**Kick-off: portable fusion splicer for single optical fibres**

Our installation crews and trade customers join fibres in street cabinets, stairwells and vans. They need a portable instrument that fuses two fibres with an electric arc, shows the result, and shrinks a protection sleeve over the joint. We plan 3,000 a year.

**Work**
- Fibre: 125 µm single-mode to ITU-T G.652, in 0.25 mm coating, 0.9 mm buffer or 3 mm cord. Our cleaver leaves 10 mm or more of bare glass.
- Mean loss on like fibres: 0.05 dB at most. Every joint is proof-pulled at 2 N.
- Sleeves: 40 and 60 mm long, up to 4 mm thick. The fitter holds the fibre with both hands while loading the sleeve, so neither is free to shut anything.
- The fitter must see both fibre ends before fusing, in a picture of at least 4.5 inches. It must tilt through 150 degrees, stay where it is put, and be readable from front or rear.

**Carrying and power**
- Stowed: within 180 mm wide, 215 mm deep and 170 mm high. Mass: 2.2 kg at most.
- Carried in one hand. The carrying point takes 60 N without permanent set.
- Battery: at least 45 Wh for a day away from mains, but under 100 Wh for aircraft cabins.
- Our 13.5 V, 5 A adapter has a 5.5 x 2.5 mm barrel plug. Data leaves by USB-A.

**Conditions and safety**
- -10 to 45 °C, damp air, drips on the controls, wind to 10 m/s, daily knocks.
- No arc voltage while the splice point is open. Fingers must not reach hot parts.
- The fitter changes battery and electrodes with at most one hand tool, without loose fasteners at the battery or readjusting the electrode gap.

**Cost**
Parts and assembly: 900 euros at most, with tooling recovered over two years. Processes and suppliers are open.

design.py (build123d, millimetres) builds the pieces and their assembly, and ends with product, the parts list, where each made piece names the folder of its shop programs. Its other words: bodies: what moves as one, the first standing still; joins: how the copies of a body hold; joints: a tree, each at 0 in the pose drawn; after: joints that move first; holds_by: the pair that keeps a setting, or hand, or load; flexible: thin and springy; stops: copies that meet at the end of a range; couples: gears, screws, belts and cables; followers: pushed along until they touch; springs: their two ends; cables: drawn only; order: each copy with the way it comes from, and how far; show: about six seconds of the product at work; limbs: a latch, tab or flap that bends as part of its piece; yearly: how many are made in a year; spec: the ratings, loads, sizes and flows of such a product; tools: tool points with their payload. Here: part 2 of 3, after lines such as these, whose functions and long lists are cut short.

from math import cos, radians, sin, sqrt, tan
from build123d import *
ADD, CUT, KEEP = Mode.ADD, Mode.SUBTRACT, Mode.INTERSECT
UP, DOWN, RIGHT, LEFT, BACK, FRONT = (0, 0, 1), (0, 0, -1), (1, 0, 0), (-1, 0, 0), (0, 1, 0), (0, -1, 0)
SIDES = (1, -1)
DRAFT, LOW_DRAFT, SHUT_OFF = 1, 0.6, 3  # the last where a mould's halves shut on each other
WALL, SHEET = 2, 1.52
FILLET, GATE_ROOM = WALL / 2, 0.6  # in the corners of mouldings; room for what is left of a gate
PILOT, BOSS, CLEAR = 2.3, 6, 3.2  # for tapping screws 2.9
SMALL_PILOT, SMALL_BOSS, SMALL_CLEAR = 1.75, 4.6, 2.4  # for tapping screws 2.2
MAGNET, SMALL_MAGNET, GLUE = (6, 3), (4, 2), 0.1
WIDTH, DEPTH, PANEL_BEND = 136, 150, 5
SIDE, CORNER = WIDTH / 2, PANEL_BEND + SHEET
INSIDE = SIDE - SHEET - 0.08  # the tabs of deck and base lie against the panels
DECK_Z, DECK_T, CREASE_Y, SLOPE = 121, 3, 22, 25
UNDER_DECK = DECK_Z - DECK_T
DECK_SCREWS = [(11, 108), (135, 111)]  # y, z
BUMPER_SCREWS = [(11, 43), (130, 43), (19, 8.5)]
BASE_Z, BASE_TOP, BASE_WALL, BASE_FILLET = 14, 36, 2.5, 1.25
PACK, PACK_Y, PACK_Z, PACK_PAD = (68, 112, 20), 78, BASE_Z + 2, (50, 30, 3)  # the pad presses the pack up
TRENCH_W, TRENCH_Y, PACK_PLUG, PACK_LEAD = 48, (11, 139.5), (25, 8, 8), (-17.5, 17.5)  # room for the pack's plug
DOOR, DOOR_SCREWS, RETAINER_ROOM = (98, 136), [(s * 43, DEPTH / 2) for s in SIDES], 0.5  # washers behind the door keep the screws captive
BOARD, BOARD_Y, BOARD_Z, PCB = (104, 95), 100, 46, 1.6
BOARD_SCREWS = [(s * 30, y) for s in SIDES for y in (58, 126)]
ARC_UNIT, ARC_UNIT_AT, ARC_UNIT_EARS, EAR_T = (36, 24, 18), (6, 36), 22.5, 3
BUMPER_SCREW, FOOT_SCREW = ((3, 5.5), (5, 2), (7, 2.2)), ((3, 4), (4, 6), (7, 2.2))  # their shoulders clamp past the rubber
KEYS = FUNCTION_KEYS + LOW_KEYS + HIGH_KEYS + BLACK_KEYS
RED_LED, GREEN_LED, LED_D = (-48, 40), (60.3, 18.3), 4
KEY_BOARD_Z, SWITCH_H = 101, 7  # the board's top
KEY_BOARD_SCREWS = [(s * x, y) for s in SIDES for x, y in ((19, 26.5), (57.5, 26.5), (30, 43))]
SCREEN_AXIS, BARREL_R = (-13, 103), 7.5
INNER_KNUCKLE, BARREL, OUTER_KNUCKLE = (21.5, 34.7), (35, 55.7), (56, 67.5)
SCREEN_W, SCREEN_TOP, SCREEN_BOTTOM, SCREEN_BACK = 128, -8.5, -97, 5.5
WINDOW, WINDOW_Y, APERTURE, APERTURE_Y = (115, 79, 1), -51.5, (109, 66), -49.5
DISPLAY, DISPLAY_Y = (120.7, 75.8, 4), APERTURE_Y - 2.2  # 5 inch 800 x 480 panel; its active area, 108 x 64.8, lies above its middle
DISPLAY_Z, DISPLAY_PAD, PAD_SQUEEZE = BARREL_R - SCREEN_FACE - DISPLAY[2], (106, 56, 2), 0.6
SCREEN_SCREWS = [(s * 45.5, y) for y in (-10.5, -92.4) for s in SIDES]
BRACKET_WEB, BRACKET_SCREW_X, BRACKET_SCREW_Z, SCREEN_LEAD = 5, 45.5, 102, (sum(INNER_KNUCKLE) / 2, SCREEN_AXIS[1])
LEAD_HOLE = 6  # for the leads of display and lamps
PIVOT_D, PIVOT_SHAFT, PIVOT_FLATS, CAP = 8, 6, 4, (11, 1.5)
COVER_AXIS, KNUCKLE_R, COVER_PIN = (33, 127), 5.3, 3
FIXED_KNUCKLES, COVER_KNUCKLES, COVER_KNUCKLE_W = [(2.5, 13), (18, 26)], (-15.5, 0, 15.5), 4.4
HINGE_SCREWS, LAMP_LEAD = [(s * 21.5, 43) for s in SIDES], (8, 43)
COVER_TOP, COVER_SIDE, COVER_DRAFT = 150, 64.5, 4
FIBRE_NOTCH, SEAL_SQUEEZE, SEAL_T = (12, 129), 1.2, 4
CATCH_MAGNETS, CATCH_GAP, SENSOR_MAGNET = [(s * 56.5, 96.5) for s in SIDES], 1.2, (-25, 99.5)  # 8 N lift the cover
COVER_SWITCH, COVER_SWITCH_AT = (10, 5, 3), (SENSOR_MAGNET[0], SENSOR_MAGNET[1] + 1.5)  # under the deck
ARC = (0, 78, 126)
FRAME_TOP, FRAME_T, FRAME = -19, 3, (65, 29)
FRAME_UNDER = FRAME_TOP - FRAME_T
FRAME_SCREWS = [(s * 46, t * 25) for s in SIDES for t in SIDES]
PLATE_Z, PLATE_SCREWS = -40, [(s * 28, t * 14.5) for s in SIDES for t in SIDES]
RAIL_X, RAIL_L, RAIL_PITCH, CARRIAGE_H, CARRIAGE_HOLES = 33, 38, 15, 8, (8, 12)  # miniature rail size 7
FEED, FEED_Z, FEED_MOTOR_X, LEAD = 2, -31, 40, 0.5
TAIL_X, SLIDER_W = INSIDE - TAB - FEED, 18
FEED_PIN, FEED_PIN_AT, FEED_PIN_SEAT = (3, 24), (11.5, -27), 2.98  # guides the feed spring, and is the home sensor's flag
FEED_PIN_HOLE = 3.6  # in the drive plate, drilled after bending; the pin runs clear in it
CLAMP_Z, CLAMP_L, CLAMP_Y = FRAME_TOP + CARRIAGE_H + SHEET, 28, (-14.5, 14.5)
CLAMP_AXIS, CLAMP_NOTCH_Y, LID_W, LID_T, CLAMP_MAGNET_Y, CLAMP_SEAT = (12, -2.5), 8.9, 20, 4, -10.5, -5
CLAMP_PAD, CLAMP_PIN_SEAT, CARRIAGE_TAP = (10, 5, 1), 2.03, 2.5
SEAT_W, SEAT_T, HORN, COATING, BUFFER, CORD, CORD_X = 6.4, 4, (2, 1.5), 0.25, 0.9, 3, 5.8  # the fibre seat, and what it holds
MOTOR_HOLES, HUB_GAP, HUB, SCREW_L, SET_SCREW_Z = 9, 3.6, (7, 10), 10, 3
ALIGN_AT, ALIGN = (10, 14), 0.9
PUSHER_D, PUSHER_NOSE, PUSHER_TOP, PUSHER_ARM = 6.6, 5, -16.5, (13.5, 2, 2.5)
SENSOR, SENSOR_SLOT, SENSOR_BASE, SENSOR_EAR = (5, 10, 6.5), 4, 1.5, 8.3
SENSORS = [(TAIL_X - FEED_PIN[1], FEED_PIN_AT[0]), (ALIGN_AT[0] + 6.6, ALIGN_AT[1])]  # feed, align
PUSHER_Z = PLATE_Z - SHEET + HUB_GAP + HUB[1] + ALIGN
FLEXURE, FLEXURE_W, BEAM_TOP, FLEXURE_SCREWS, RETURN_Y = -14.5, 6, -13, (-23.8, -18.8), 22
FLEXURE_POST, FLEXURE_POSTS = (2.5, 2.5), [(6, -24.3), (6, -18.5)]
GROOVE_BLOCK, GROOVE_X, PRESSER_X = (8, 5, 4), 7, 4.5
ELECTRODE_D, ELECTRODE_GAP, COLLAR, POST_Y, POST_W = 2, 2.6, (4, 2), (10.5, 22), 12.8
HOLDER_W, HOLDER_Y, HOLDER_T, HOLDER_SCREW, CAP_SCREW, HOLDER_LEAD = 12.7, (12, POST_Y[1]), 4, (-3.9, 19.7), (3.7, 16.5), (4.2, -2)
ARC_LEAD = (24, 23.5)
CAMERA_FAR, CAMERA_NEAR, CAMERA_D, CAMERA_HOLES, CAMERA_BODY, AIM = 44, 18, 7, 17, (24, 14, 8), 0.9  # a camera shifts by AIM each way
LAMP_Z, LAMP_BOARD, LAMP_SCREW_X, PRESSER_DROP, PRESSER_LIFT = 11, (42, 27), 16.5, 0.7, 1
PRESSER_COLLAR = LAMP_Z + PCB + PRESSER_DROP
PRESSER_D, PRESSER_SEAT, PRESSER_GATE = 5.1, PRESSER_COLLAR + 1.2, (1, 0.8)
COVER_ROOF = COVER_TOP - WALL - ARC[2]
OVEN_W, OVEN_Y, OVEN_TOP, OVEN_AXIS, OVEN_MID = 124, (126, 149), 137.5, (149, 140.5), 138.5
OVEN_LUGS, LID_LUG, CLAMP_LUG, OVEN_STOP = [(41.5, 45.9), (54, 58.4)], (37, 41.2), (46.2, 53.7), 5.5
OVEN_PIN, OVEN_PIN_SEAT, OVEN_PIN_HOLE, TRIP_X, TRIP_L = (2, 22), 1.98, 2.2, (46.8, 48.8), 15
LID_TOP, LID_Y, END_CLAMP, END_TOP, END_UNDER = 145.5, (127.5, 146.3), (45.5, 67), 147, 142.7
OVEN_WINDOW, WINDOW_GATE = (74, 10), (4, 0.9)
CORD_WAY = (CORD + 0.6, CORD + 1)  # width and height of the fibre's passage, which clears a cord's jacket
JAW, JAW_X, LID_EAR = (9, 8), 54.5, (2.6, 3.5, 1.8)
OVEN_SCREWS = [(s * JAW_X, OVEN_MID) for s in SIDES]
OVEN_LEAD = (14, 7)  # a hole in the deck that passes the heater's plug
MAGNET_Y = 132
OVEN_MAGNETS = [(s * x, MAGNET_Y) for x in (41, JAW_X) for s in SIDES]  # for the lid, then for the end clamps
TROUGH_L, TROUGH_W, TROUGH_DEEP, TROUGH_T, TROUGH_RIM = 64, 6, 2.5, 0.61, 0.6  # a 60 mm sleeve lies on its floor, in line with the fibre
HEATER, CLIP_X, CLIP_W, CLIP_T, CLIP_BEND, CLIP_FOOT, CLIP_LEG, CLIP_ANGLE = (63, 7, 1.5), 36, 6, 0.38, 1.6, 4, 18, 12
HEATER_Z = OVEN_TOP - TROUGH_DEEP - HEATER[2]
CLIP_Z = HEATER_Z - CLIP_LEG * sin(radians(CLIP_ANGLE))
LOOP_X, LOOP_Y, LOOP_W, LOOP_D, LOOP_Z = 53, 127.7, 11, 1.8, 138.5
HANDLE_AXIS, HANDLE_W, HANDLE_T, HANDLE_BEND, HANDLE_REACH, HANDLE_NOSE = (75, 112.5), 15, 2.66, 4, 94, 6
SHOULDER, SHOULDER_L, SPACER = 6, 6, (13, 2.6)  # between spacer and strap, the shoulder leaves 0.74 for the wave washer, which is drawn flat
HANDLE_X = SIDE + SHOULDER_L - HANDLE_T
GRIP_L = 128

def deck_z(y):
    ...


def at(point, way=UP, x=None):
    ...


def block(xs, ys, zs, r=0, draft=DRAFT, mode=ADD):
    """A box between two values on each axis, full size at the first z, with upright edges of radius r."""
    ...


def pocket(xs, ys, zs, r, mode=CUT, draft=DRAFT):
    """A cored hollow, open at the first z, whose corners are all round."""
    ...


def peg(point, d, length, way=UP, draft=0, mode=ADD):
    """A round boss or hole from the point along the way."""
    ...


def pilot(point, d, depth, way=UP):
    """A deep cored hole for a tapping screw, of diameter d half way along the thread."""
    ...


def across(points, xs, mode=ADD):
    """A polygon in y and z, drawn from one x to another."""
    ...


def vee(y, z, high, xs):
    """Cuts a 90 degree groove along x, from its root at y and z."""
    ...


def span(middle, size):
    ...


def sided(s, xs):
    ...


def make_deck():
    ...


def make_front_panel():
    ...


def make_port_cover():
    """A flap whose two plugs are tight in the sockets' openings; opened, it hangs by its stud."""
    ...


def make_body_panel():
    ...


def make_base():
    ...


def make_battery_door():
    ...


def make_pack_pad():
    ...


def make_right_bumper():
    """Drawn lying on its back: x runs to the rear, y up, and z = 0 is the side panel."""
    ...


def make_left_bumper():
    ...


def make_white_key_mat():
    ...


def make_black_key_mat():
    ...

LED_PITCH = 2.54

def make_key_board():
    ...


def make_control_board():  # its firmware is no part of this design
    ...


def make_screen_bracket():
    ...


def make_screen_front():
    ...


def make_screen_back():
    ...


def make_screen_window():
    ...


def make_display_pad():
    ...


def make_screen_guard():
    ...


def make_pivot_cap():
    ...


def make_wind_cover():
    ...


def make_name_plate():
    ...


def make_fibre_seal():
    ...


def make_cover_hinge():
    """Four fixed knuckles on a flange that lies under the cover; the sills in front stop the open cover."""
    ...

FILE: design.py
def make_cover_pin():
    """One from each end, its knurl pressed into the outer knuckle; the head's underside is z = 0."""
    with BuildPart() as pin:
        peg((0, 0, 0), 6, 2)
        chamfer(pin.edges().sort_by(Axis.Z)[-1], 0.8)
        peg((0, 0, 0), COVER_PIN + 0.03, FIXED_KNUCKLES[1][1] - 0.3, DOWN)
        chamfer(pin.edges().sort_by(Axis.Z)[0], 0.3)
    return pin.part

def make_lamp_board():
    with BuildPart() as board:
        with BuildSketch():
            RectangleRounded(*LAMP_BOARD, 2)
            with GridLocations(2 * PRESSER_X, 1, 2, 1):
                Circle(1.4, mode=CUT)
            with GridLocations(2 * LAMP_SCREW_X, 1, 2, 1):
                Circle(SMALL_CLEAR / 2, mode=CUT)
        extrude(amount=PCB)
    return board.part


def make_presser():
    """A cup round its spring, which the cover's bore guides, on a stem that rests on the glass."""
    top = COVER_ROOF - PRESSER_LIFT
    with BuildPart() as presser:
        peg((0, 0, PRESSER_COLLAR), PRESSER_D, top - PRESSER_COLLAR, UP, LOW_DRAFT)
        peg((0, 0, top), 3.2, top - PRESSER_SEAT, DOWN, LOW_DRAFT, CUT)
        peg((0, 0, PRESSER_COLLAR), 2.5, PRESSER_COLLAR, DOWN, LOW_DRAFT)
    return presser.part


PRESSER_SPRING = dict(wire=0.2, outer=2.8, active_coils=8, free_length=9.5, fitted_length=COVER_ROOF - PRESSER_SEAT)
RETURN_SPRING = dict(wire=0.35, outer=3.7, active_coils=5, free_length=7.5, fitted_length=UNDER_DECK - ARC[2] - BEAM_TOP)
FEED_SPRING = dict(wire=0.4, outer=4.4, active_coils=20, free_length=32, fitted_length=round(TAIL_X - FEED_MOTOR_X - 2 * SHEET, 2))  # 2.5 N: takes up the play of nut and gearbox, and gives the proof pull


def coil(spring):  # the room that a fitted spring takes
    return stack((spring["outer"], spring["fitted_length"]), bore=spring["outer"] - 2 * spring["wire"])


def make_presser_spring():
    return coil(PRESSER_SPRING)


def make_return_spring():
    return coil(RETURN_SPRING)


def make_feed_spring():
    return coil(FEED_SPRING)


# ---------------------------------------------------------------- splicing module

def camera_tunnel(mode=ADD):
    """It narrows upward, and still lets the lens's tip shift by AIM."""
    lean = (-CAMERA_NEAR / sqrt(2) - FRAME_UNDER) * tan(radians(SHUT_OFF))
    return block(span(0, CAMERA_D + 2 * (AIM + lean)), span(0, 2 * FRAME[1] - 1.6), (FRAME_UNDER, -HOLDER_T - WALL), 0, SHUT_OFF, mode)


def make_frame():
    px, py = ALIGN_AT
    with BuildPart() as frame:
        block(span(0, 2 * FRAME[0]), span(0, 2 * FRAME[1] + 4), (FRAME_UNDER, FRAME_TOP), 2, 0)
        for x, y in PLATE_SCREWS:
            peg((x, y, FRAME_UNDER), BOSS + 0.8, FRAME_UNDER - PLATE_Z, DOWN, DRAFT)
            peg((x, y, FRAME_TOP), 3.6, 10, DOWN, DRAFT, CUT)
            pilot((x, y, PLATE_Z), PILOT, 11.5)
        for s in SIDES:
            block(span(0, POST_W), sided(s, POST_Y), (FRAME_TOP, -HOLDER_T), 0, LOW_DRAFT)  # electrode post, bridging a camera
            block(span(0, POST_W - 1), sided(s, (POST_Y[0] + 0.2, HOLDER_Y[0])), (-HOLDER_T, -ELECTRODE_D), 0, 0)  # locates the holder
            for t in SIDES:  # fork that keeps the pusher from turning
                near = py + t * (PUSHER_ARM[1] / 2 + 0.1)
                block(sided(s, (px + PUSHER_ARM[0] - 3.3, px + PUSHER_ARM[0] - 0.3)), sided(s, (near, near + t * WALL)), (FRAME_UNDER, PUSHER_Z), 0, LOW_DRAFT)
            for x, y in FLEXURE_POSTS:
                peg((s * (px + x), s * y, FRAME_TOP), FLEXURE_POST[0] - GLUE, FLEXURE_POST[1])
            for x, y in SENSORS:
                peg((s * x, s * (y + SENSOR_EAR), FRAME_TOP), SMALL_BOSS, 2.5)
            block(span(s * px, SMALL_BOSS), sided(s, (FLEXURE_SCREWS[0] - 2.4, FLEXURE_SCREWS[1] + 2.4)), (FRAME_UNDER, FRAME_UNDER - 4.5), 2)
        camera_tunnel(CUT)
        for s in SIDES:
            x, y = sided(s, HOLDER_SCREW)
            peg((x, y, -HOLDER_T - WALL), SMALL_BOSS - 0.4, 5.2, DOWN, DRAFT)
            peg((x, y, -HOLDER_T), SMALL_PILOT, 6, DOWN, mode=CUT)
            for x, y in SENSORS:
                peg((s * x, s * (y + SENSOR_EAR), FRAME_UNDER), SMALL_PILOT, FRAME_T + 2.5, mode=CUT)
            peg((s * px, s * py, FRAME_UNDER), PUSHER_NOSE + 0.25, FRAME_T, mode=CUT)
            block(sided(s, (TAIL_X - SHEET - FEED, FRAME[0] + 1)), span(0, SLIDER_W + 1), (FRAME_UNDER, FRAME_TOP), 0, 0, CUT)
            peg((s * ARC_LEAD[0], s * ARC_LEAD[1], FRAME_UNDER), 5, FRAME_T, mode=CUT)
            for y in FLEXURE_SCREWS:
                peg((s * px, s * y, FRAME_TOP), SMALL_PILOT, 8, DOWN, mode=CUT)
            for t in SIDES:
                peg((s * RAIL_X + t * RAIL_PITCH, 0, FRAME_UNDER), 2.2, FRAME_T, mode=CUT)
        for x, y in FRAME_SCREWS:
            peg((x, y, FRAME_UNDER), CLEAR, FRAME_T, mode=CUT)
        block(span(COVER_SWITCH_AT[0], 9), span(COVER_SWITCH_AT[1] - ARC[1], 5.5), (FRAME_UNDER, FRAME_TOP), 1, 0, CUT)  # passes the cover switch's plug
    return frame.part


def bent(plane, points, width, thickness=SHEET, radius=SHEET):
    """Sheet bent along the points of its middle line, drawn in the plane and reaching to both sides of it."""
    with BuildLine(plane, mode=Mode.PRIVATE) as line:
        FilletPolyline(*points, radius=radius + thickness / 2)
    wire = line.wire()
    section = Plane(wire @ 0, x_dir=plane.z_dir, z_dir=wire % 0) * Face.make_rect(width, thickness)
    return sweep(section, wire)

def seat_holes(middle, apart, d, slot=0):
    with BuildSketch() as holes:
        for x, size in ((0, middle), (apart / 2, d), (-apart / 2, d)):
            with Locations((x, 0)):
                SlotOverall(size + slot, size, rotation=90) if slot else Circle(size / 2)
    return holes.sketch


FEED_HOLES, ALIGN_HOLES = (4.3, MOTOR_HOLES, 1.8, 1), (4.3, MOTOR_HOLES, 1.8)  # slots let a feed motor be tightened in line with its nut
LENS_HOLES = (CAMERA_D + 2 * AIM, CAMERA_HOLES, 2.5)  # the outer two are tapped M2.5
FEED_SEATS = [Plane((s * FEED_MOTOR_X, 0, FEED_Z), x_dir=(0, s, 0), z_dir=(s, 0, 0)) for s in SIDES]
ALIGN_SEATS = [Plane((s * ALIGN_AT[0], s * ALIGN_AT[1], PLATE_Z - SHEET), x_dir=(s, 0, 0), z_dir=UP) for s in SIDES]
CAMERA_SEATS = [Plane(Vector(0, s, -1).normalized() * (CAMERA_FAR + SHEET), x_dir=RIGHT, z_dir=(0, -s, 1)) for s in SIDES]
PLATE, FEED_TAB, CAMERA_TAB = (70, 39), (32, FRAME_UNDER - 1), (24, 8)  # tabs: width, and where they end


def make_drive_plate():
    """Carries the four motors and, on two tabs at 45 degrees, the cameras."""
    z = PLATE_Z - SHEET / 2
    x = FEED_MOTOR_X + SHEET / 2
    fold = (CAMERA_FAR + SHEET / 2) * sqrt(2) + z
    tip = (CAMERA_FAR + SHEET / 2 + CAMERA_TAB[1]) / sqrt(2), (CAMERA_TAB[1] - CAMERA_FAR - SHEET / 2) / sqrt(2)
    with BuildPart() as plate:
        block(span(0, PLATE[0]), span(0, PLATE[1]), (PLATE_Z, PLATE_Z - SHEET), 3, 0)
        bent(Plane.XZ, [(-x, FEED_TAB[1]), (-x, z), (x, z), (x, FEED_TAB[1])], FEED_TAB[0])
        bent(Plane.YZ, [(-tip[0], tip[1]), (-fold, z), (fold, z), tip], CAMERA_TAB[0])
        for seats, holes in ((FEED_SEATS, FEED_HOLES), (ALIGN_SEATS, ALIGN_HOLES), (CAMERA_SEATS, LENS_HOLES)):
            for seat in seats:
                extrude(seat * seat_holes(*holes), SHEET, seat.z_dir, mode=CUT)
        for x, y in PLATE_SCREWS:
            peg((x, y, PLATE_Z), CLEAR, SHEET, DOWN, mode=CUT)
        for s in SIDES:
            peg((s * FEED_MOTOR_X, s * FEED_PIN_AT[0], FEED_PIN_AT[1]), FEED_PIN_HOLE, SHEET, (s, 0, 0), mode=CUT)
    return plate.part


SLIDER_ENDS, SLIDER_WING = (RAIL_X - 10, FEED_Z - 6), 8


def make_slider():
    """It lies on the carriage; its tail holds the feed nut under the frame, and a wing of the tail seats the spring."""
    z, x = CLAMP_Z - SHEET / 2, TAIL_X - SHEET / 2
    with BuildPart() as slider:
        bent(Plane.XZ, [(SLIDER_ENDS[0], z), (x, z), (x, SLIDER_ENDS[1])], SLIDER_W)
        with Locations((RAIL_X, 0, CLAMP_Z)), GridLocations(*CARRIAGE_HOLES, 2, 2):
            Hole(1.1)
        block((TAIL_X - SHEET, TAIL_X), (0, FEED_PIN_AT[0] + SLIDER_WING / 2), span(FEED_PIN_AT[1], SLIDER_WING), 0, 0)
        peg((TAIL_X, 0, FEED_Z), 4.2, SHEET, LEFT, mode=CUT)
        peg((TAIL_X, *FEED_PIN_AT), FEED_PIN_SEAT, SHEET, LEFT, mode=CUT)
    return slider.part


SCREW_RELIEF, HUB_BORE = (2.3, 1.3), (3, 7)


def make_lead_screw():
    """M3 x 0.5; its hub is locked on the flat of a motor's shaft by a set screw M2."""
    with BuildPart() as screw:
        peg((0, 0, 0), *HUB)
        peg((0, 0, HUB[1]), SCREW_RELIEF[0], SCREW_RELIEF[1])
        peg((0, 0, HUB[1] + SCREW_RELIEF[1]), 3, SCREW_L - SCREW_RELIEF[1])
        chamfer(screw.edges().sort_by(Axis.Z)[-1], 0.35)
        peg((0, 0, 0), HUB_BORE[0] + 0.02, HUB_BORE[1] + 0.6, mode=CUT)
        peg((0, 0, SET_SCREW_Z), 2, HUB[0], BACK, mode=CUT)
    return screw.part


PUSHER_L = PUSHER_TOP - PUSHER_Z


def make_pusher(bore=3):
    """A nut that lifts the flexure's beam. Its arm runs in the frame's fork, and the arm's lower edge cuts the home sensor's light."""
    with BuildPart() as pusher:
        peg((0, 0, 0), PUSHER_D, FRAME_UNDER - ALIGN - PUSHER_Z, UP, LOW_DRAFT)
        peg((0, 0, 0), PUSHER_NOSE, PUSHER_L)
        block((0, PUSHER_ARM[0]), span(0, PUSHER_ARM[1]), (0, PUSHER_ARM[2]), 0, 0)
        peg((0, 0, 0), bore, PUSHER_L, mode=CUT)
    return pusher.part


def make_flexure():
    """Foot, thin web and an arm at 45 degrees up to the groove's seat; the beam runs on to the pusher and the spring."""
    seat, w = -GROOVE_BLOCK[2], GROOVE_BLOCK[1] / 2 + GLUE
    foot, under = FLEXURE - 1.5, 2 * FLEXURE - BEAM_TOP
    with BuildPart() as flexure:
        with BuildSketch(Plane.YZ):
            Polygon((-26.8, FRAME_TOP), (foot, FRAME_TOP), (foot, FLEXURE - 0.4), (FLEXURE + 1.5, FLEXURE - 0.4), (FLEXURE + 1.5, under),
                    (ALIGN_AT[1] - 3, under), (ALIGN_AT[1] - 2.2, PUSHER_TOP), (ALIGN_AT[1] + 2.2, PUSHER_TOP), (ALIGN_AT[1] + 3, under), (RETURN_Y + 3, under),
                    (RETURN_Y + 3, BEAM_TOP), (4, BEAM_TOP), (4, seat + 1), (w, seat + 1), (w, seat), (-w, seat), (-w, seat + 1), (-4, seat + 1), (-4, seat),
                    (BEAM_TOP, BEAM_TOP), (BEAM_TOP, FLEXURE + 0.4), (foot, FLEXURE + 0.4), (foot, BEAM_TOP), (-26.8, BEAM_TOP), align=None)
            Polygon((-9.5, BEAM_TOP), (1.5, BEAM_TOP), (1.5, -6.5), (-3, -6.5), align=None, mode=CUT)
        extrude(amount=FLEXURE_W / 2, both=True)
        peg((0, RETURN_Y, BEAM_TOP), 2.6, 1.5)
        with BuildSketch(Plane.YZ.offset(FLEXURE_W / 2)):  # this wing is bonded on two posts of the frame, which keep the groove from being turned
            with Locations((foot, FRAME_TOP)):
                Rectangle(foot + 26.8, FLEXURE_POST[1], align=(Align.MAX, Align.MIN))
        extrude(amount=FLEXURE_POSTS[0][0] + 2.6 - FLEXURE_W / 2, taper=LOW_DRAFT)
        for x, y in FLEXURE_POSTS:
            peg((x, y, FRAME_TOP), *FLEXURE_POST, mode=CUT)
        for y in FLEXURE_SCREWS:
            peg((0, y, FRAME_TOP), SMALL_CLEAR, 6, mode=CUT)
    return flexure.part


def make_electrode_holder():
    """The live seat of an electrode. Its lead is soldered into the hole in its rear face."""
    with BuildPart() as holder:
        block(span(0, HOLDER_W), HOLDER_Y, (-HOLDER_T, 0), 0, 0)
        with BuildSketch(Plane.XZ.offset(-HOLDER_Y[1])):
            Rectangle(ELECTRODE_D, ELECTRODE_D, rotation=45)
        extrude(amount=HOLDER_Y[1], mode=CUT)
        for (x, y), d in ((HOLDER_SCREW, SMALL_CLEAR), (CAP_SCREW, 2.5)):
            peg((x, y, 0), d, HOLDER_T, DOWN, mode=CUT)
        peg((HOLDER_LEAD[0], HOLDER_Y[1], HOLDER_LEAD[1]), 1.2, 2.5, FRONT, mode=CUT)
    return holder.part


CAP_W, CAP_Y, CAP_Z = 15, (11.5, 26), (0.5, 4.5)


def cap_room(mode=ADD):
    """For the electrode, its collar, and the head of the holder's screw."""
    return [peg((0, CAP_Y[0] - 1, 0), ELECTRODE_D, HOLDER_Y[1] - CAP_Y[0] + 1, BACK, mode=mode), peg((*HOLDER_SCREW, 0), 4.8, 2.3, mode=mode),
            block(span(0, COLLAR[0] + 0.8), span(HOLDER_Y[1] + COLLAR[1] / 2, COLLAR[1] + 0.8), (CAP_Z[0], COLLAR[0] / 2 + 0.4), 0, 0, mode)]


def make_electrode_cap():
    """It stands on its heel and on the electrode, with the screw between them; its skirt keeps fingers off the collar."""
    with BuildPart() as cap:
        block(span(0, CAP_W), CAP_Y, CAP_Z, 1)
        block((CAP_SCREW[0] + 1.7, CAP_W / 2 - 0.3), (HOLDER_Y[0] + 0.5, HOLDER_Y[1]), (CAP_Z[0], 0), 0, 0)
        block(span(0, CAP_W - 2), (CAP_Y[1] - 1.5, CAP_Y[1]), (CAP_Z[0], -HOLDER_T))
        cap_room(CUT)
        peg((*CAP_SCREW, 0), 2.7, CAP_Z[1], mode=CUT)
    return cap.part


RELIEF_D, CORD_RELIEF = 3.175, 1.2


def make_clamp_base():
    with BuildPart() as base:
        block(span(0, CLAMP_L), CLAMP_Y, (CLAMP_Z, 0), 1.5, 0)
        with BuildSketch():  # notch for the lid's knuckle, with reliefs for the cutter
            with Locations((0, CLAMP_NOTCH_Y + 5)):
                Rectangle(LID_W + 0.2, 10)
            with Locations((0, CLAMP_NOTCH_Y)), GridLocations(LID_W + 0.2 - RELIEF_D, 1, 2, 1):
                Circle(RELIEF_D / 2)
        extrude(amount=CLAMP_Z, mode=CUT)
        block(span(0, CLAMP_L), span(0, SEAT_W + 0.1), (0, -SEAT_T), 0, 0, CUT)
        with GridLocations(*CARRIAGE_HOLES, 2, 2):
            CounterBoreHole(1.1, 2.05, -CLAMP_SEAT)
        peg((0, CLAMP_MAGNET_Y, 0), MAGNET[0] + GLUE, MAGNET[1], DOWN, mode=CUT)
        peg((0, 0, -SEAT_T), SMALL_MAGNET[0] + GLUE, SMALL_MAGNET[1], DOWN, mode=CUT)
        peg((-CLAMP_L / 2, *CLAMP_AXIS), CLAMP_PIN_SEAT, CLAMP_L, RIGHT, mode=CUT)
    return base.part


SEAT_L = CLAMP_L + 0.1 + 2 * HORN[0]


def make_fibre_seat():
    """A magnet holds it in the clamp base, either way up: one face centres 0.25 mm coating, the other 0.9 mm buffer and, at its outer end, a cord's jacket. Horns lead the fibre in."""
    length = span(0, SEAT_L)
    with BuildPart() as seat:
        block(length, span(0, SEAT_W), (-SEAT_T, 0), 0, 0)
        for s in SIDES:
            block(sided(s, (SEAT_L / 2 - HORN[0], SEAT_L / 2)), span(0, SEAT_W), (-SEAT_T - HORN[1], HORN[1]), 0, 0)
        vee(0, -COATING / sqrt(2), CORD, length)
        vee(0, BUFFER / sqrt(2) - SEAT_T, -CORD, length)
        peg((CORD_X, 0, -SEAT_T), CORD, SEAT_L, RIGHT, mode=CUT)
        block((SEAT_L / 2 - HORN[0], SEAT_L / 2), span(0, CORD), (-SEAT_T, -SEAT_T - HORN[1]), 0, 0, CUT)
    return seat.part


LID_FRONT, LID_HEEL, LID_KNUCKLE, LID_CORNER = CLAMP_Y[0] - 3, 4, 2, 4


def make_clamp_lid():
    """The heel behind its pin meets the base when it stands open, past upright."""
    y, z = CLAMP_AXIS
    with BuildPart() as lid:
        across([(LID_FRONT, 0), (y - LID_KNUCKLE, 0), (y - LID_KNUCKLE, z - LID_KNUCKLE), (y + LID_HEEL, z - LID_KNUCKLE), (y + LID_HEEL, LID_T), (LID_FRONT, LID_T)], span(0, LID_W))
        fillet(lid.edges().filter_by(Axis.Z).group_by(Axis.Y)[0], LID_CORNER)
        block(span(0, CLAMP_PAD[0] + 0.2), span(0, CLAMP_PAD[1] + 0.2), (0, CLAMP_PAD[2] - 0.15), 1.7, 0, CUT)
        with BuildSketch():  # these squeeze a cord's jacket
            with GridLocations(LID_W, 1, 2, 1):
                SlotOverall(LID_W - 2 * CORD_X, RELIEF_D)
        extrude(amount=CORD_RELIEF, mode=CUT)
        peg((0, CLAMP_MAGNET_Y, 0), MAGNET[0] + GLUE, MAGNET[1], mode=CUT)
        peg((-LID_W / 2, y, z), 2.1, LID_W, RIGHT, mode=CUT)
    return lid.part


def make_clamp_pad():
    with BuildPart() as pad:
        block(span(0, CLAMP_PAD[0]), span(0, CLAMP_PAD[1]), (0, CLAMP_PAD[2]), 1.7, 0)
    return pad.part


# ---------------------------------------------------------------- sleeve oven

def oven_room(mode=ADD):
    return pocket(span(0, OVEN_W - 2 * WALL), (OVEN_Y[0] + 1 + WALL, OVEN_Y[1] - WALL), (DECK_Z, OVEN_TOP - WALL), FILLET, mode, SHUT_OFF)


def trough_room(mode=ADD):
    return block(span(0, TROUGH_L + 0.4), span(OVEN_MID, TROUGH_W + 2 * TROUGH_T + 0.4), (HEATER_Z, OVEN_TOP + TROUGH_RIM), 0, LOW_DRAFT, mode)


def make_oven():
    (y0, y1), (hy, hz) = OVEN_Y, OVEN_AXIS
    roof = OVEN_TOP - WALL
    with BuildPart() as oven:
        block(span(0, OVEN_W), (y0 + 1, y1), (DECK_Z, OVEN_TOP), 1.5)
        for s in SIDES:
            block(sided(s, (40, OVEN_W / 2)), (y0 + 0.2, y0 + 6), (DECK_Z, OVEN_TOP), 1.5)
        with BuildSketch(Plane.XZ.offset(-y0 - 2)) as arch:  # back of the cooling rack
            with Locations((0, DECK_Z)):
                Trapezoid(118, 9, 88, align=(Align.CENTER, Align.MIN))
            fillet(arch.vertices().group_by(Axis.Y)[-1], 6)
        extrude(amount=3)
        across([(y0 - 2, DECK_Z), (y0 - 1, DECK_Z), (y0 - 0.6, OVEN_TOP), (y0 - 2, OVEN_TOP)], span(0, OVEN_W), CUT)
        oven_room(CUT)
        for s in SIDES:
            block(span(s * 22.5, 4), (y0, y0 + 2.2), (OVEN_TOP - 3, OVEN_TOP), 0, 0, CUT)
            for xs in OVEN_LUGS:
                with BuildPart(mode=Mode.PRIVATE) as lug:
                    block(sided(s, (xs[0] - 0.15, xs[1] + 0.15)), span(hy, 5.1), (DECK_Z, hz + 2.2), 0, LOW_DRAFT)
                    fillet(lug.edges().group_by(Axis.Z)[-1].filter_by(Axis.X), 2.1)
                    block(span(s * sum(xs) / 2, 3), (hy, hy + OVEN_STOP), (DECK_Z, hz + 1.2), 0, LOW_DRAFT)  # stops the open lid or clamp
                    block((-WIDTH, WIDTH), (y0, y1 - WALL), (DECK_Z, roof), 0, mode=CUT)
                add(lug.part)
            peg((s * LID_LUG[1], hy, hz), OVEN_PIN_HOLE, OVEN_PIN[1], (s, 0, 0), mode=CUT)
            block(sided(s, (TRIP_X[0] - 0.4, TRIP_X[1] + 0.4)), (hy - TRIP_L - 0.5, hy + 1), (hz - TRIP_L - 0.6, OVEN_TOP), 0, -LOW_DRAFT, CUT)  # for the trip lever
            horn = sided(s, (OVEN_W / 2 - 2.2, OVEN_W / 2 - 0.4))
            block(horn, (y0 + 4, y1 - 3), (OVEN_TOP, END_UNDER - 0.7))  # end wall, whose notch leads the fibre to the jaw
            across([(OVEN_MID + t * w, z) for t, w, z in ((1, 0.6, OVEN_TOP), (1, 4, END_UNDER), (-1, 4, END_UNDER), (-1, 0.6, OVEN_TOP))], horn, CUT)
        for x, y in OVEN_SCREWS:
            peg((x, y, roof), BOSS + 0.4, roof - DECK_Z, DOWN, DRAFT)
            pilot((x, y, DECK_Z), PILOT, 11)
        for x, y in OVEN_MAGNETS:
            peg((x, y, roof), SMALL_MAGNET[0] + 3, 1.5, DOWN)
            peg((x, y, OVEN_TOP), SMALL_MAGNET[0] + GLUE, SMALL_MAGNET[1], DOWN, mode=CUT)
        for z in (OVEN_TOP + 2.2, HEATER_Z):  # a hood keeps fingers off the trough, and a fence below locates the heater
            block(span(0, TROUGH_L + 4), span(OVEN_MID, TROUGH_W + 4.6), (roof, z), 1)
        for s in SIDES:
            peg((s * CLIP_X, OVEN_MID, roof), SMALL_BOSS + 1, roof - CLIP_Z, DOWN, DRAFT)
            peg((s * CLIP_X, OVEN_MID, CLIP_Z), SMALL_PILOT, 6.7, mode=CUT)
        trough_room(CUT)
        block(span(0, TROUGH_L - 1), span(OVEN_MID, TROUGH_W - 0.6), (OVEN_TOP, END_UNDER), 0.5, 0, CUT)
        block(span(0, TROUGH_L + 5), span(OVEN_MID, CORD_WAY[0]), (OVEN_TOP, END_UNDER), 0, 0, CUT)
    return oven.part


def make_trough():
    w, bottom = (TROUGH_W + TROUGH_T) / 2, TROUGH_T / 2 - TROUGH_DEEP
    with BuildPart() as trough:
        bent(Plane.YZ, [(-w, TROUGH_RIM), (-w, bottom), (w, bottom), (w, TROUGH_RIM)], TROUGH_L, TROUGH_T, TROUGH_T)
    return trough.part


CLIP_FREE = 6  # degrees, for about 4 N


def make_heater_clip():
    """Drawn about its screw; its leg presses the heater, on thermal paste, against the trough, and lets the two slide as they warm."""
    z, slant = -CLIP_T / 2, radians(CLIP_ANGLE)
    with BuildPart() as clip:
        bent(Plane.XZ, [(CLIP_FOOT, z), (-CLIP_FOOT, z), (-CLIP_FOOT - CLIP_LEG * cos(slant), z + CLIP_LEG * sin(slant))], CLIP_W, CLIP_T, CLIP_BEND)
        peg((0, 0, 0), SMALL_CLEAR, CLIP_T, DOWN, mode=CUT)
    return clip.part


LEAD_SEAL = (OVEN_LEAD[0] + 6, OVEN_LEAD[1] + 6, 3)


def make_lead_seal():
    """Keeps what drips through the oven out of the case."""
    return slab(LEAD_SEAL, 2)


LID_END = END_CLAMP[0] - 0.3


def oven_knuckle(xs):
    hy, hz = OVEN_AXIS
    peg((min(xs), hy, hz), 5, abs(xs[1] - xs[0]), RIGHT)
    across([(hy - 4, END_UNDER), (hy - 1, hz), (hy, hz + 2.5), (hy - 4, hz + 4.5)], xs)


def magnet_post(x, top):
    peg((x, MAGNET_Y, top), SMALL_MAGNET[0] + 2.4, top - OVEN_TOP, DOWN, LOW_DRAFT)
    peg((x, MAGNET_Y, OVEN_TOP), SMALL_MAGNET[0] + GLUE, SMALL_MAGNET[1], mode=CUT)
    peg((x, MAGNET_Y, OVEN_TOP), SMALL_MAGNET[0] - 1, top - OVEN_TOP, UP, DRAFT, CUT)


def make_oven_lid():
    """Its ears lie under the end clamps: it lifts both open, and either takes it down."""
    with BuildPart() as lid:
        for z in (LID_TOP, OVEN_TOP):
            block(span(0, 2 * LID_END), LID_Y, (END_UNDER, z), 0)
        for s in SIDES:
            oven_knuckle(sided(s, LID_LUG))
            peg((s * LID_LUG[0], *OVEN_AXIS), OVEN_PIN_HOLE, 5, (s, 0, 0), mode=CUT)
            block(sided(s, (LID_END - 1, LID_END + LID_EAR[0])), span(MAGNET_Y, LID_EAR[1]), (END_UNDER, END_UNDER - LID_EAR[2]), 0, 0)
        pocket(span(0, 2 * END_CLAMP[0] - 2 * WALL - 2), (LID_Y[0] + 1.4, LID_Y[1] - 1.4), (OVEN_TOP, LID_TOP - WALL), 0.75)
        block(span(0, 2 * END_CLAMP[0]), span(OVEN_MID, CORD_WAY[0]), (OVEN_TOP, OVEN_TOP + CORD_WAY[1]), 0, 0, CUT)  # the fibre passes
        for x, y in OVEN_MAGNETS[:2]:
            magnet_post(x, LID_TOP - WALL)
        block(span(0, OVEN_WINDOW[0] + 0.2), span(OVEN_MID, OVEN_WINDOW[1] + 0.2), (LID_TOP - 1, LID_TOP), 1.5, 0, CUT)
        block((0, OVEN_WINDOW[0] / 2 + GATE_ROOM), span(OVEN_MID, WINDOW_GATE[0] + 1), (LID_TOP - 1, LID_TOP), 0.3, 0, CUT)  # clears the window's gate
        block(span(0, OVEN_WINDOW[0] - 3), span(OVEN_MID, OVEN_WINDOW[1] - 3), (LID_TOP - WALL, LID_TOP), 0.5, 0, CUT)
    return lid.part


def ear_room(s, mode=ADD):
    return block(sided(s, (END_CLAMP[0], LID_END + LID_EAR[0] + 0.5)), span(MAGNET_Y, LID_EAR[1] + 1.5), (END_UNDER, END_UNDER + 0.5), 0, 0, mode)

def end_clamp(s):
    """Open, its trip lever lies across the fibre's way: the taut splice, lowered on it, tips the clamp past centre, and its magnet shuts it."""
    (y0, y1), (hy, hz) = LID_Y, OVEN_AXIS
    with BuildPart() as clamp:
        block(sided(s, END_CLAMP), (y0 - 1.6, y1), (END_UNDER, END_TOP + 0.5), 0.8)
        peg((-WIDTH, y0 + 3, END_TOP - 0.9 + 130), 260, 2 * WIDTH, RIGHT, mode=CUT)  # dished thumb pad
        block(span(s * JAW_X, JAW[0]), span(OVEN_MID, JAW[1]), (END_UNDER, OVEN_TOP + 0.85), 1)
        block(span(s * JAW_X, JAW[0] - 3.2), span(OVEN_MID, JAW[1] - 3.2), (OVEN_TOP, LID_TOP - WALL), 0.5, mode=CUT)
        magnet_post(s * JAW_X, END_UNDER)
        oven_knuckle(sided(s, CLAMP_LUG))
        across([(hy - 2.3, hz), (hy - 0.9, hz - TRIP_L), (hy + 0.9, hz - TRIP_L), (hy + 1.3, hz)], sided(s, TRIP_X))  # trip lever
        peg((s * CLAMP_LUG[0], hy, hz), OVEN_PIN_SEAT, CLAMP_LUG[1] - CLAMP_LUG[0], (s, 0, 0), mode=CUT)
        block(sided(s, (OVEN_W / 2 - 1, END_CLAMP[1] - 1.5)), (y0 + 1, y1 - 1.8), (END_UNDER, LID_TOP - 1.5), 0.5, 0, CUT)
        ear_room(s, CUT)
        for t in SIDES:
            peg((s * LOOP_X + t * LOOP_W / 2, LOOP_Y, END_UNDER), LOOP_D + GLUE, 2.3, mode=CUT)
    return clamp.part


def make_right_end_clamp():
    return end_clamp(1)


def make_left_end_clamp():
    return end_clamp(-1)


def make_oven_window():
    with BuildPart() as window:
        block(span(0, OVEN_WINDOW[0]), span(0, OVEN_WINDOW[1]), (0, 2), 1.5, 0)
        chamfer(window.edges().group_by(Axis.Z)[-1], 1)
    return window.part


def make_jaw_pad():
    with BuildPart() as pad:
        block(span(0, JAW[0]), span(0, JAW[1]), (0, 1), 1, 0)
    return pad.part


LOOP_H, LOOP_R = END_UNDER + 2.3 - LOOP_Z, 2.7


def make_wire_loop():
    """The bail by which a finger lifts its clamp."""
    with BuildPart() as loop:
        with BuildLine(Plane.XZ):
            FilletPolyline((-LOOP_W / 2, LOOP_H), (-LOOP_W / 2, 0), (LOOP_W / 2, 0), (LOOP_W / 2, LOOP_H), radius=LOOP_R)
        with BuildSketch(Plane((-LOOP_W / 2, 0, LOOP_H))):
            Circle(LOOP_D / 2)
        sweep()
    return loop.part


# ---------------------------------------------------------------- handle, drawn about its pivots

def make_handle():
    x, y = HANDLE_X + HANDLE_T / 2, HANDLE_REACH - HANDLE_T / 2
    with BuildPart() as handle:
        bent(Plane.XY, [(-x, -HANDLE_NOSE), (-x, y), (x, y), (x, -HANDLE_NOSE)], HANDLE_W, HANDLE_T, HANDLE_BEND)
        for s in SIDES:
            peg((s * HANDLE_X, -HANDLE_NOSE, 0), HANDLE_W, HANDLE_T, (s, 0, 0))
            peg((s * HANDLE_X, 0, 0), SHOULDER + 0.3, HANDLE_T, (s, 0, 0), mode=CUT)
    return handle.part


def grip_section():
    """A rubber channel whose lips hook round the strap."""
    t, w = HANDLE_T / 2, HANDLE_W / 2
    half = [(-t - 2, w + 1), (-t - 1.3, w + 1.7), (t + 0.8, w + 1.7), (t + 1.5, w + 1), (t + 1.5, w - 1.5), (t, w - 0.8), (t, w), (-t, w)]
    return half + [(y, -z) for y, z in reversed(half)]


def make_grip():
    with BuildPart() as grip:
        across(grip_section(), span(0, GRIP_L))
    return grip.part


def make_handle_spacer():
    with BuildPart() as spacer:
        peg((0, 0, 0), *SPACER)
        chamfer(spacer.edges().sort_by(Axis.Z)[-1], 0.3)
        peg((0, 0, 0), SHOULDER + 0.1, SPACER[1], mode=CUT)
    return spacer.part


# ---------------------------------------------------------------- bought parts

def stack(*steps, bore=0, z=0):
    """Cylinders (diameter, length) one on another from z."""
    with BuildPart() as part:
        start = z
        for d, length in steps:
            peg((0, 0, z), d, length)
            z += length
        if bore:
            peg((0, 0, start), bore, z - start, mode=CUT)
    return part.part


def screw(d, length, head, high, socket=0):
    """Pan head with a cross recess, or cap head with a hexagon socket."""
    with BuildPart() as part:
        add(stack((d, length), (head, high), z=-length))
        fillet(part.edges().sort_by(Axis.Z)[-1], high * (0.1 if socket else 0.5))
        with BuildSketch(Plane.XY.offset(high)):
            if socket:
                RegularPolygon(socket / 2, 6, major_radius=False)
            else:
                Rectangle(head / 2, head / 8)
                Rectangle(head / 8, head / 2)
        extrude(amount=-high / 2, mode=CUT)
    return part.part


def shoulder_screw(shank, shoulder, head):
    """Each is a diameter and a length; the shoulder seats on z = 0."""
    top = shoulder[1] + head[1]
    with BuildPart() as part:
        add(stack(shank, shoulder, head, z=-shank[1]))
        chamfer(part.edges().sort_by(Axis.Z)[-1], 0.5)
        for a, b in ((shank[0], 1), (1, shank[0])):
            block(span(0, a), span(0, b), (top, top - 1.5), 0, 0, CUT)
    return part.part


def make_nut():
    with BuildPart() as nut:
        with BuildSketch():
            RegularPolygon(2, 6, major_radius=False)
            Circle(1, mode=CUT)
        extrude(amount=1.6)
    return nut.part


def make_motor():
    with BuildPart() as motor:
        block(span(0, 12), span(0, 10), (0, -9), 1, 0)
        add(stack((10, 11), z=-20))
        block(span(0, 6), span(0, 2), (-20, -22), 0, 0)  # four terminals
        peg((0, 0, 0), 4, 0.8)
        peg((0, 0, -3), 3.06, 4, mode=CUT)
        for s in SIDES:
            peg((s * MOTOR_HOLES / 2, 0, 0), 1.6, 2.2, DOWN, mode=CUT)
    return motor.part


def make_motor_shaft():
    with BuildPart() as shaft:
        peg((0, 0, -3), 3, 13)
        block(span(0, 3), (1, 2), (1, 10), 0, 0, CUT)
    return shaft.part


def rail_section(length, play, mode=ADD):
    w, n = 3.5 + play, 2.9 + play
    half = [(w, 0), (w, 2.2), (n, 2.8), (n, 3.3), (w, 3.8), (w, 4.8 + play)]
    across(half + [(-y, z) for y, z in reversed(half)], span(0, length), mode)


def make_rail():
    with BuildPart() as rail:
        rail_section(RAIL_L, 0)
        with Locations((0, 0, 4.8)), GridLocations(RAIL_PITCH, 1, 3, 1):
            CounterBoreHole(1.2, 2.1, 2.3)
    return rail.part


def make_carriage():
    with BuildPart() as carriage:
        block(span(0, 13.5), span(0, 17), (1.5, CARRIAGE_H), 0, 0)
        block(span(0, 22.5), span(0, 16.5), (1.5, CARRIAGE_H - 0.3), 0, 0)
        rail_section(23, 0.05, CUT)
        with Locations((0, 0, CARRIAGE_H)), GridLocations(*CARRIAGE_HOLES, 2, 2):
            Hole(1, CARRIAGE_TAP)
    return carriage.part


def make_groove_block():
    """Its 90 degree groove centres 125 micrometre glass at the top face, and two horns lead the fibre in. Its outer half is stepped down, clear of the coating."""
    length, w, h = GROOVE_BLOCK
    with BuildPart() as part:
        block(span(0, length), span(0, w), (-h, 0), 0, 0)
        block((0, length / 2), span(0, w), (-1, 0), 0, 0, CUT)
        block((-1.1, 0), span(0, w), (0, 1.2), 0, 0)
        vee(0, -0.09, 2, span(0, length))
    return part.part


def make_electrode():
    """Along z from the arc; its collar bears on the holder and so sets the gap."""
    tip, r, end = ELECTRODE_GAP / 2, ELECTRODE_D / 2, HOLDER_Y[1] + COLLAR[1]
    with BuildPart() as electrode:
        with BuildSketch(Plane.XZ):
            Polygon((0, tip), (0.05, tip), (r, tip + 3.5), (r, HOLDER_Y[1]), (COLLAR[0] / 2, HOLDER_Y[1]), (COLLAR[0] / 2, end), (0, end), align=None)
        revolve()
    return electrode.part


def make_camera():
    """Its screws go through it from behind, in wide holes, and are locked once the fibre is in the middle of its view."""
    with BuildPart() as camera:
        block(span(0, CAMERA_BODY[0]), span(0, CAMERA_BODY[1]), (0, -CAMERA_BODY[2]), 1, 0)
        peg((0, 0, 0), CAMERA_D, CAMERA_FAR + SHEET - CAMERA_NEAR)
        peg((0, 0, CAMERA_FAR + SHEET - CAMERA_NEAR), 5.5, 1, DOWN, mode=CUT)
        for s in SIDES:
            peg((s * CAMERA_HOLES / 2, 0, 0), LENS_HOLES[2] + 2 * AIM, CAMERA_BODY[2], DOWN, mode=CUT)
    return camera.part


def make_home_sensor():
    """Its light crosses the slot 5 from its sole."""
    with BuildPart() as sensor:
        add(slab(SENSOR))
        block(span(0, SENSOR[0]), span(0, SENSOR_SLOT), (SENSOR_BASE, SENSOR[2]), 0, 0, CUT)
        block(span(0, SENSOR[0]), (0, SENSOR_EAR + 2.5), (0, SENSOR_BASE), 0, 0)
        peg((0, SENSOR_EAR, 0), SMALL_CLEAR, SENSOR_BASE, mode=CUT)
    return sensor.part


TAG_T, TAG_EYE = 0.3, 10.5


def make_solder_tag():
    with BuildPart() as tag:
        with BuildSketch():
            Circle(2.75)
            SlotCenterPoint((TAG_EYE / 2, 0), (TAG_EYE, 0), 3)
            Circle(CLEAR / 2, mode=CUT)
            with Locations((TAG_EYE, 0)):
                Circle(0.7, mode=CUT)
        extrude(amount=TAG_T)
    return tag.part


def slab(size, r=0):
    with BuildPart() as part:
        block(span(0, size[0]), span(0, size[1]), (0, size[2]), r, 0)
    return part.part


def make_battery_pack():
    with BuildPart() as pack:
        add(slab(PACK))
        fillet(pack.edges(), 3)
    return pack.part


def make_arc_unit():
    with BuildPart() as unit:
        add(slab(ARC_UNIT, 2))
        add(slab((2 * ARC_UNIT_EARS + 8, 8, EAR_T), 3))
        for s in SIDES:
            peg((s * ARC_UNIT_EARS, 0, 0), CLEAR, EAR_T, mode=CUT)
    return unit.part


def make_pivot_shaft():
    """Torque insert, along z from the inner face of the outer knuckle."""
    with BuildPart() as shaft:
        peg((0, 0, -5), PIVOT_SHAFT, 4.9)
        block(span(0, PIVOT_SHAFT), span(0, PIVOT_FLATS), (-6, 0), 0, 0, KEEP)
        add(stack((4, 8.6), (6, 1), z=-0.1))
    return shaft.part


def make_pivot_housing():
    with BuildPart() as housing:
        add(stack((PIVOT_D + 0.08, 10), bore=3.985))
        peg((0, 0, 8.5), 6.2, 1.5, mode=CUT)
    return housing.part


def make_switch():
    with BuildPart() as switch:
        add(slab((6, 6, 3.5)))
        for s in SIDES:
            block(span(0, 9), span(s * 2.25, 0.7), (0, 0.3), 0, 0)
        peg((0, 0, 2.2), 3.7, 2, mode=CUT)
    return switch.part


def make_led(legs):
    """Its flange stands on z = 0."""
    with BuildPart() as led:
        add(stack((LED_D + 0.8, 1), (LED_D, 6.8)))
        fillet(led.edges().sort_by(Axis.Z)[-1], 1.7)
        for s in SIDES:
            peg((0, s * LED_PITCH / 2, 0), 0.5, legs, DOWN)
    return led.part


# ---------------------------------------------------------------- places

MODULE = Pos(*ARC)
TURNS = [MODULE, MODULE * Rot(Z=180)]  # the right and the left half of the module
CLAMPS = [MODULE * Pos(s * RAIL_X, 0, 0) for s in SIDES]
SEATS = [MODULE * seat.location for seat in FEED_SEATS + ALIGN_SEATS]
SCREEN = at((0, *SCREEN_AXIS), FRONT, RIGHT)
HANDLE = Pos(0, *HANDLE_AXIS)
SENSOR_SEATS = [turn * at((x, y, FRAME_UNDER), DOWN, LEFT) for x, y in SENSORS for turn in TURNS]
CAMERA_BACKS = [MODULE * seat.location * at((s * CAMERA_HOLES / 2, 0, -CAMERA_BODY[2]), DOWN) for seat in CAMERA_SEATS for s in SIDES]
CLIPS = [Pos(0, OVEN_MID, CLIP_Z) * Rot(Z=a) * Pos(X=CLIP_X) for a in (0, 180)]
TAG = MODULE * at((*PLATE_SCREWS[0], PLATE_Z - SHEET), DOWN, BACK)
LED_Z = [deck_z(y) - 6.4 for x, y in (RED_LED, GREEN_LED)]


def outward(x, places):
    """On both sides of the body, at each y and z."""
    return [at((s * x, y, z), (s, 0, 0)) for y, z in places for s in SIDES]


if __name__ == "__main__":
    tapping = screw(2.9, 9.5, 5.5, 2.4)
    small_tapping, long_tapping, short_tapping = screw(2.2, 9.5, 4.2, 1.8), screw(2.2, 13, 4.2, 1.8), screw(2.2, 6.5, 4.2, 1.8)
    m3x5, m3x6 = (screw(3, length, 5.6, 2.4) for length in (5, 6))
    m2x8, m1_6x3 = screw(2, 8, 3.8, 2, 1.5), screw(1.6, 3, 3, 1.6, 1.5)
    insert, clinch = stack((4, 4), bore=3, z=-4), stack((4.2, 0.9), (6.3, 1.5), bore=3, z=-0.9)
    magnet, small_magnet = stack(MAGNET), stack(SMALL_MAGNET)
    bumper, motor, shaft, lead_screw = make_right_bumper(), make_motor(), make_motor_shaft(), make_lead_screw()
    switch, button = make_switch(), stack((3.5, SWITCH_H - 2.7), z=2.7)

    def copies(part, places):
        return [place * part for place in places]

    assembly = Compound(children=[
        Pos() * make_base(),  # Base-1
        Pos() * make_deck(),  # Deck-1
        Pos() * make_front_panel(),  # Front panel-1
        Pos() * make_body_panel(),  # Body panel-1
        Pos() * make_port_cover(),  # Port cover-1
        at((SIDE, 0, 0), RIGHT, BACK) * bumper,  # Right bumper-1
        at((-SIDE, 0, 0), RIGHT, BACK) * make_left_bumper(),  # Left bumper-1
        *copies(insert, outward(INSIDE, BUMPER_SCREWS[:2]) + outward(INSIDE - 4, BUMPER_SCREWS[2:])),  # Base insert
        *copies(shoulder_screw(*BUMPER_SCREW), outward(SIDE, BUMPER_SCREWS[:2])),  # Bumper screw
        *copies(shoulder_screw(*FOOT_SCREW), outward(INSIDE - 4, BUMPER_SCREWS[2:])),  # Foot screw
        *copies(insert, outward(INSIDE, DECK_SCREWS)),  # Deck insert
        *copies(m3x5, outward(SIDE, DECK_SCREWS)),  # Deck screw
        Pos(0, PACK_Y, PACK_Z) * make_battery_pack(),  # Battery pack-1
        Pos(0, PACK_LEAD[1], BASE_Z) * slab(PACK_PLUG),  # Pack plug-1
        Pos(0, PACK_Y, BASE_Z) * make_pack_pad(),  # Pack pad-1
        Pos(0, DEPTH / 2, BASE_Z) * make_battery_door(),  # Battery door-1
        *copies(insert, [at((x, y, BASE_Z + RETAINER_ROOM), DOWN) for x, y in DOOR_SCREWS]),  # Door insert
        *copies(m3x6, [at((x, y, BASE_Z - SHEET), DOWN) for x, y in DOOR_SCREWS]),  # Door screw
        *copies(stack((6, 0.5), bore=2.94), [Pos(x, y, BASE_Z) for x, y in DOOR_SCREWS]),  # Retaining washer
        Pos(0, BOARD_Y, BOARD_Z) * make_control_board(),  # Control board-1
        *copies(tapping, [Pos(x, y, BOARD_Z + PCB) for x, y in BOARD_SCREWS]),  # Board screw
        Pos(*ARC_UNIT_AT, BOARD_Z) * make_arc_unit(),  # Arc unit-1
        *copies(tapping, [Pos(ARC_UNIT_AT[0] + s * ARC_UNIT_EARS, ARC_UNIT_AT[1], BOARD_Z + EAR_T) for s in SIDES]),  # Arc unit screw

        Pos() * make_white_key_mat(),  # White key mat-1
        Pos() * make_black_key_mat(),  # Black key mat-1
        Pos(0, 0, KEY_BOARD_Z - PCB) * make_key_board(),  # Key board-1
        *copies(switch, [Pos(x, y, KEY_BOARD_Z) for x, y in KEYS]),  # Key switch
        *copies(button, [Pos(x, y, KEY_BOARD_Z) for x, y in KEYS]),  # Switch button
        Pos(*RED_LED, LED_Z[0]) * make_led(LED_Z[0] - KEY_BOARD_Z + 3),  # Red LED-1
        Pos(*GREEN_LED, LED_Z[1]) * make_led(LED_Z[1] - KEY_BOARD_Z + 3),  # Green LED-1
        *copies(tapping, [at((x, y, KEY_BOARD_Z - PCB), DOWN) for x, y in KEY_BOARD_SCREWS]),  # Key board screw

        SCREEN * make_screen_bracket(),  # Screen bracket-1
        *copies(clinch, [at((s * BRACKET_SCREW_X, SHEET, BRACKET_SCREW_Z), BACK) for s in SIDES]),  # Bracket nut
        *copies(m3x6, [at((s * BRACKET_SCREW_X, 2.6 - BRACKET_WEB, BRACKET_SCREW_Z), FRONT) for s in SIDES]),  # Bracket screw
        at((SCREEN_LEAD[0], 0, SCREEN_LEAD[1]), BACK) * stack((9, 1.5), (LEAD_HOLE, SHEET), (9, 1.5), bore=4, z=-1.5),  # Grommet-1
        SCREEN * make_screen_front(),  # Screen front-1
        SCREEN * make_screen_back(),  # Screen back-1
        SCREEN * Pos(0, DISPLAY_Y, DISPLAY_Z) * slab(DISPLAY),  # Display-1
        SCREEN * Pos(0, DISPLAY_Y, DISPLAY_Z - DISPLAY_PAD[2]) * make_display_pad(),  # Display pad-1
        SCREEN * Pos(0, WINDOW_Y, BARREL_R - WINDOW[2]) * make_screen_window(),  # Screen window-1
        SCREEN * make_screen_guard(),  # Screen guard-1
        *copies(small_tapping, [SCREEN * at((x, y, -SCREEN_BACK), DOWN) for x, y in SCREEN_SCREWS]),  # Screen screw
        *copies(make_pivot_housing(), outward(OUTER_KNUCKLE[0], [SCREEN_AXIS])),  # Pivot housing
        *copies(make_pivot_shaft(), [at((s * OUTER_KNUCKLE[0], *SCREEN_AXIS), (s, 0, 0), BACK) for s in SIDES]),  # Pivot shaft
        *copies(make_pivot_cap(), outward(OUTER_KNUCKLE[1] - CAP[1], [SCREEN_AXIS])),  # Pivot cap

        Pos() * make_cover_hinge(),  # Cover hinge-1
        *copies(tapping, [Pos(x, y, DECK_Z + WALL) for x, y in HINGE_SCREWS]),  # Hinge screw
        Pos() * make_wind_cover(),  # Wind cover-1

        *copies(make_cover_pin(), outward(FIXED_KNUCKLES[1][1], [COVER_AXIS])),  # Cover pin
        Pos(0, 0, COVER_TOP - 0.4) * make_name_plate(),  # Name plate-1
        *copies(make_fibre_seal(), [turn * at((COVER_SIDE - 0.8 - SEAL_T, 0, -SEAL_SQUEEZE), RIGHT, BACK) for turn in TURNS]),  # Fibre seal
        *copies(magnet, [Pos(x, y, DECK_Z) for x, y in CATCH_MAGNETS + [SENSOR_MAGNET]]),  # Cover magnet
        *copies(magnet, [Pos(x, y, DECK_Z - CATCH_GAP - MAGNET[1]) for x, y in CATCH_MAGNETS]),  # Deck magnet
        at((*COVER_SWITCH_AT, UNDER_DECK), DOWN, RIGHT) * slab(COVER_SWITCH),  # Cover switch-1
        MODULE * at((0, 0, LAMP_Z + PCB), DOWN, RIGHT) * make_lamp_board(),  # Lamp board-1
        *copies(short_tapping, [turn * at((LAMP_SCREW_X, 0, LAMP_Z), DOWN) for turn in TURNS]),  # Lamp screw
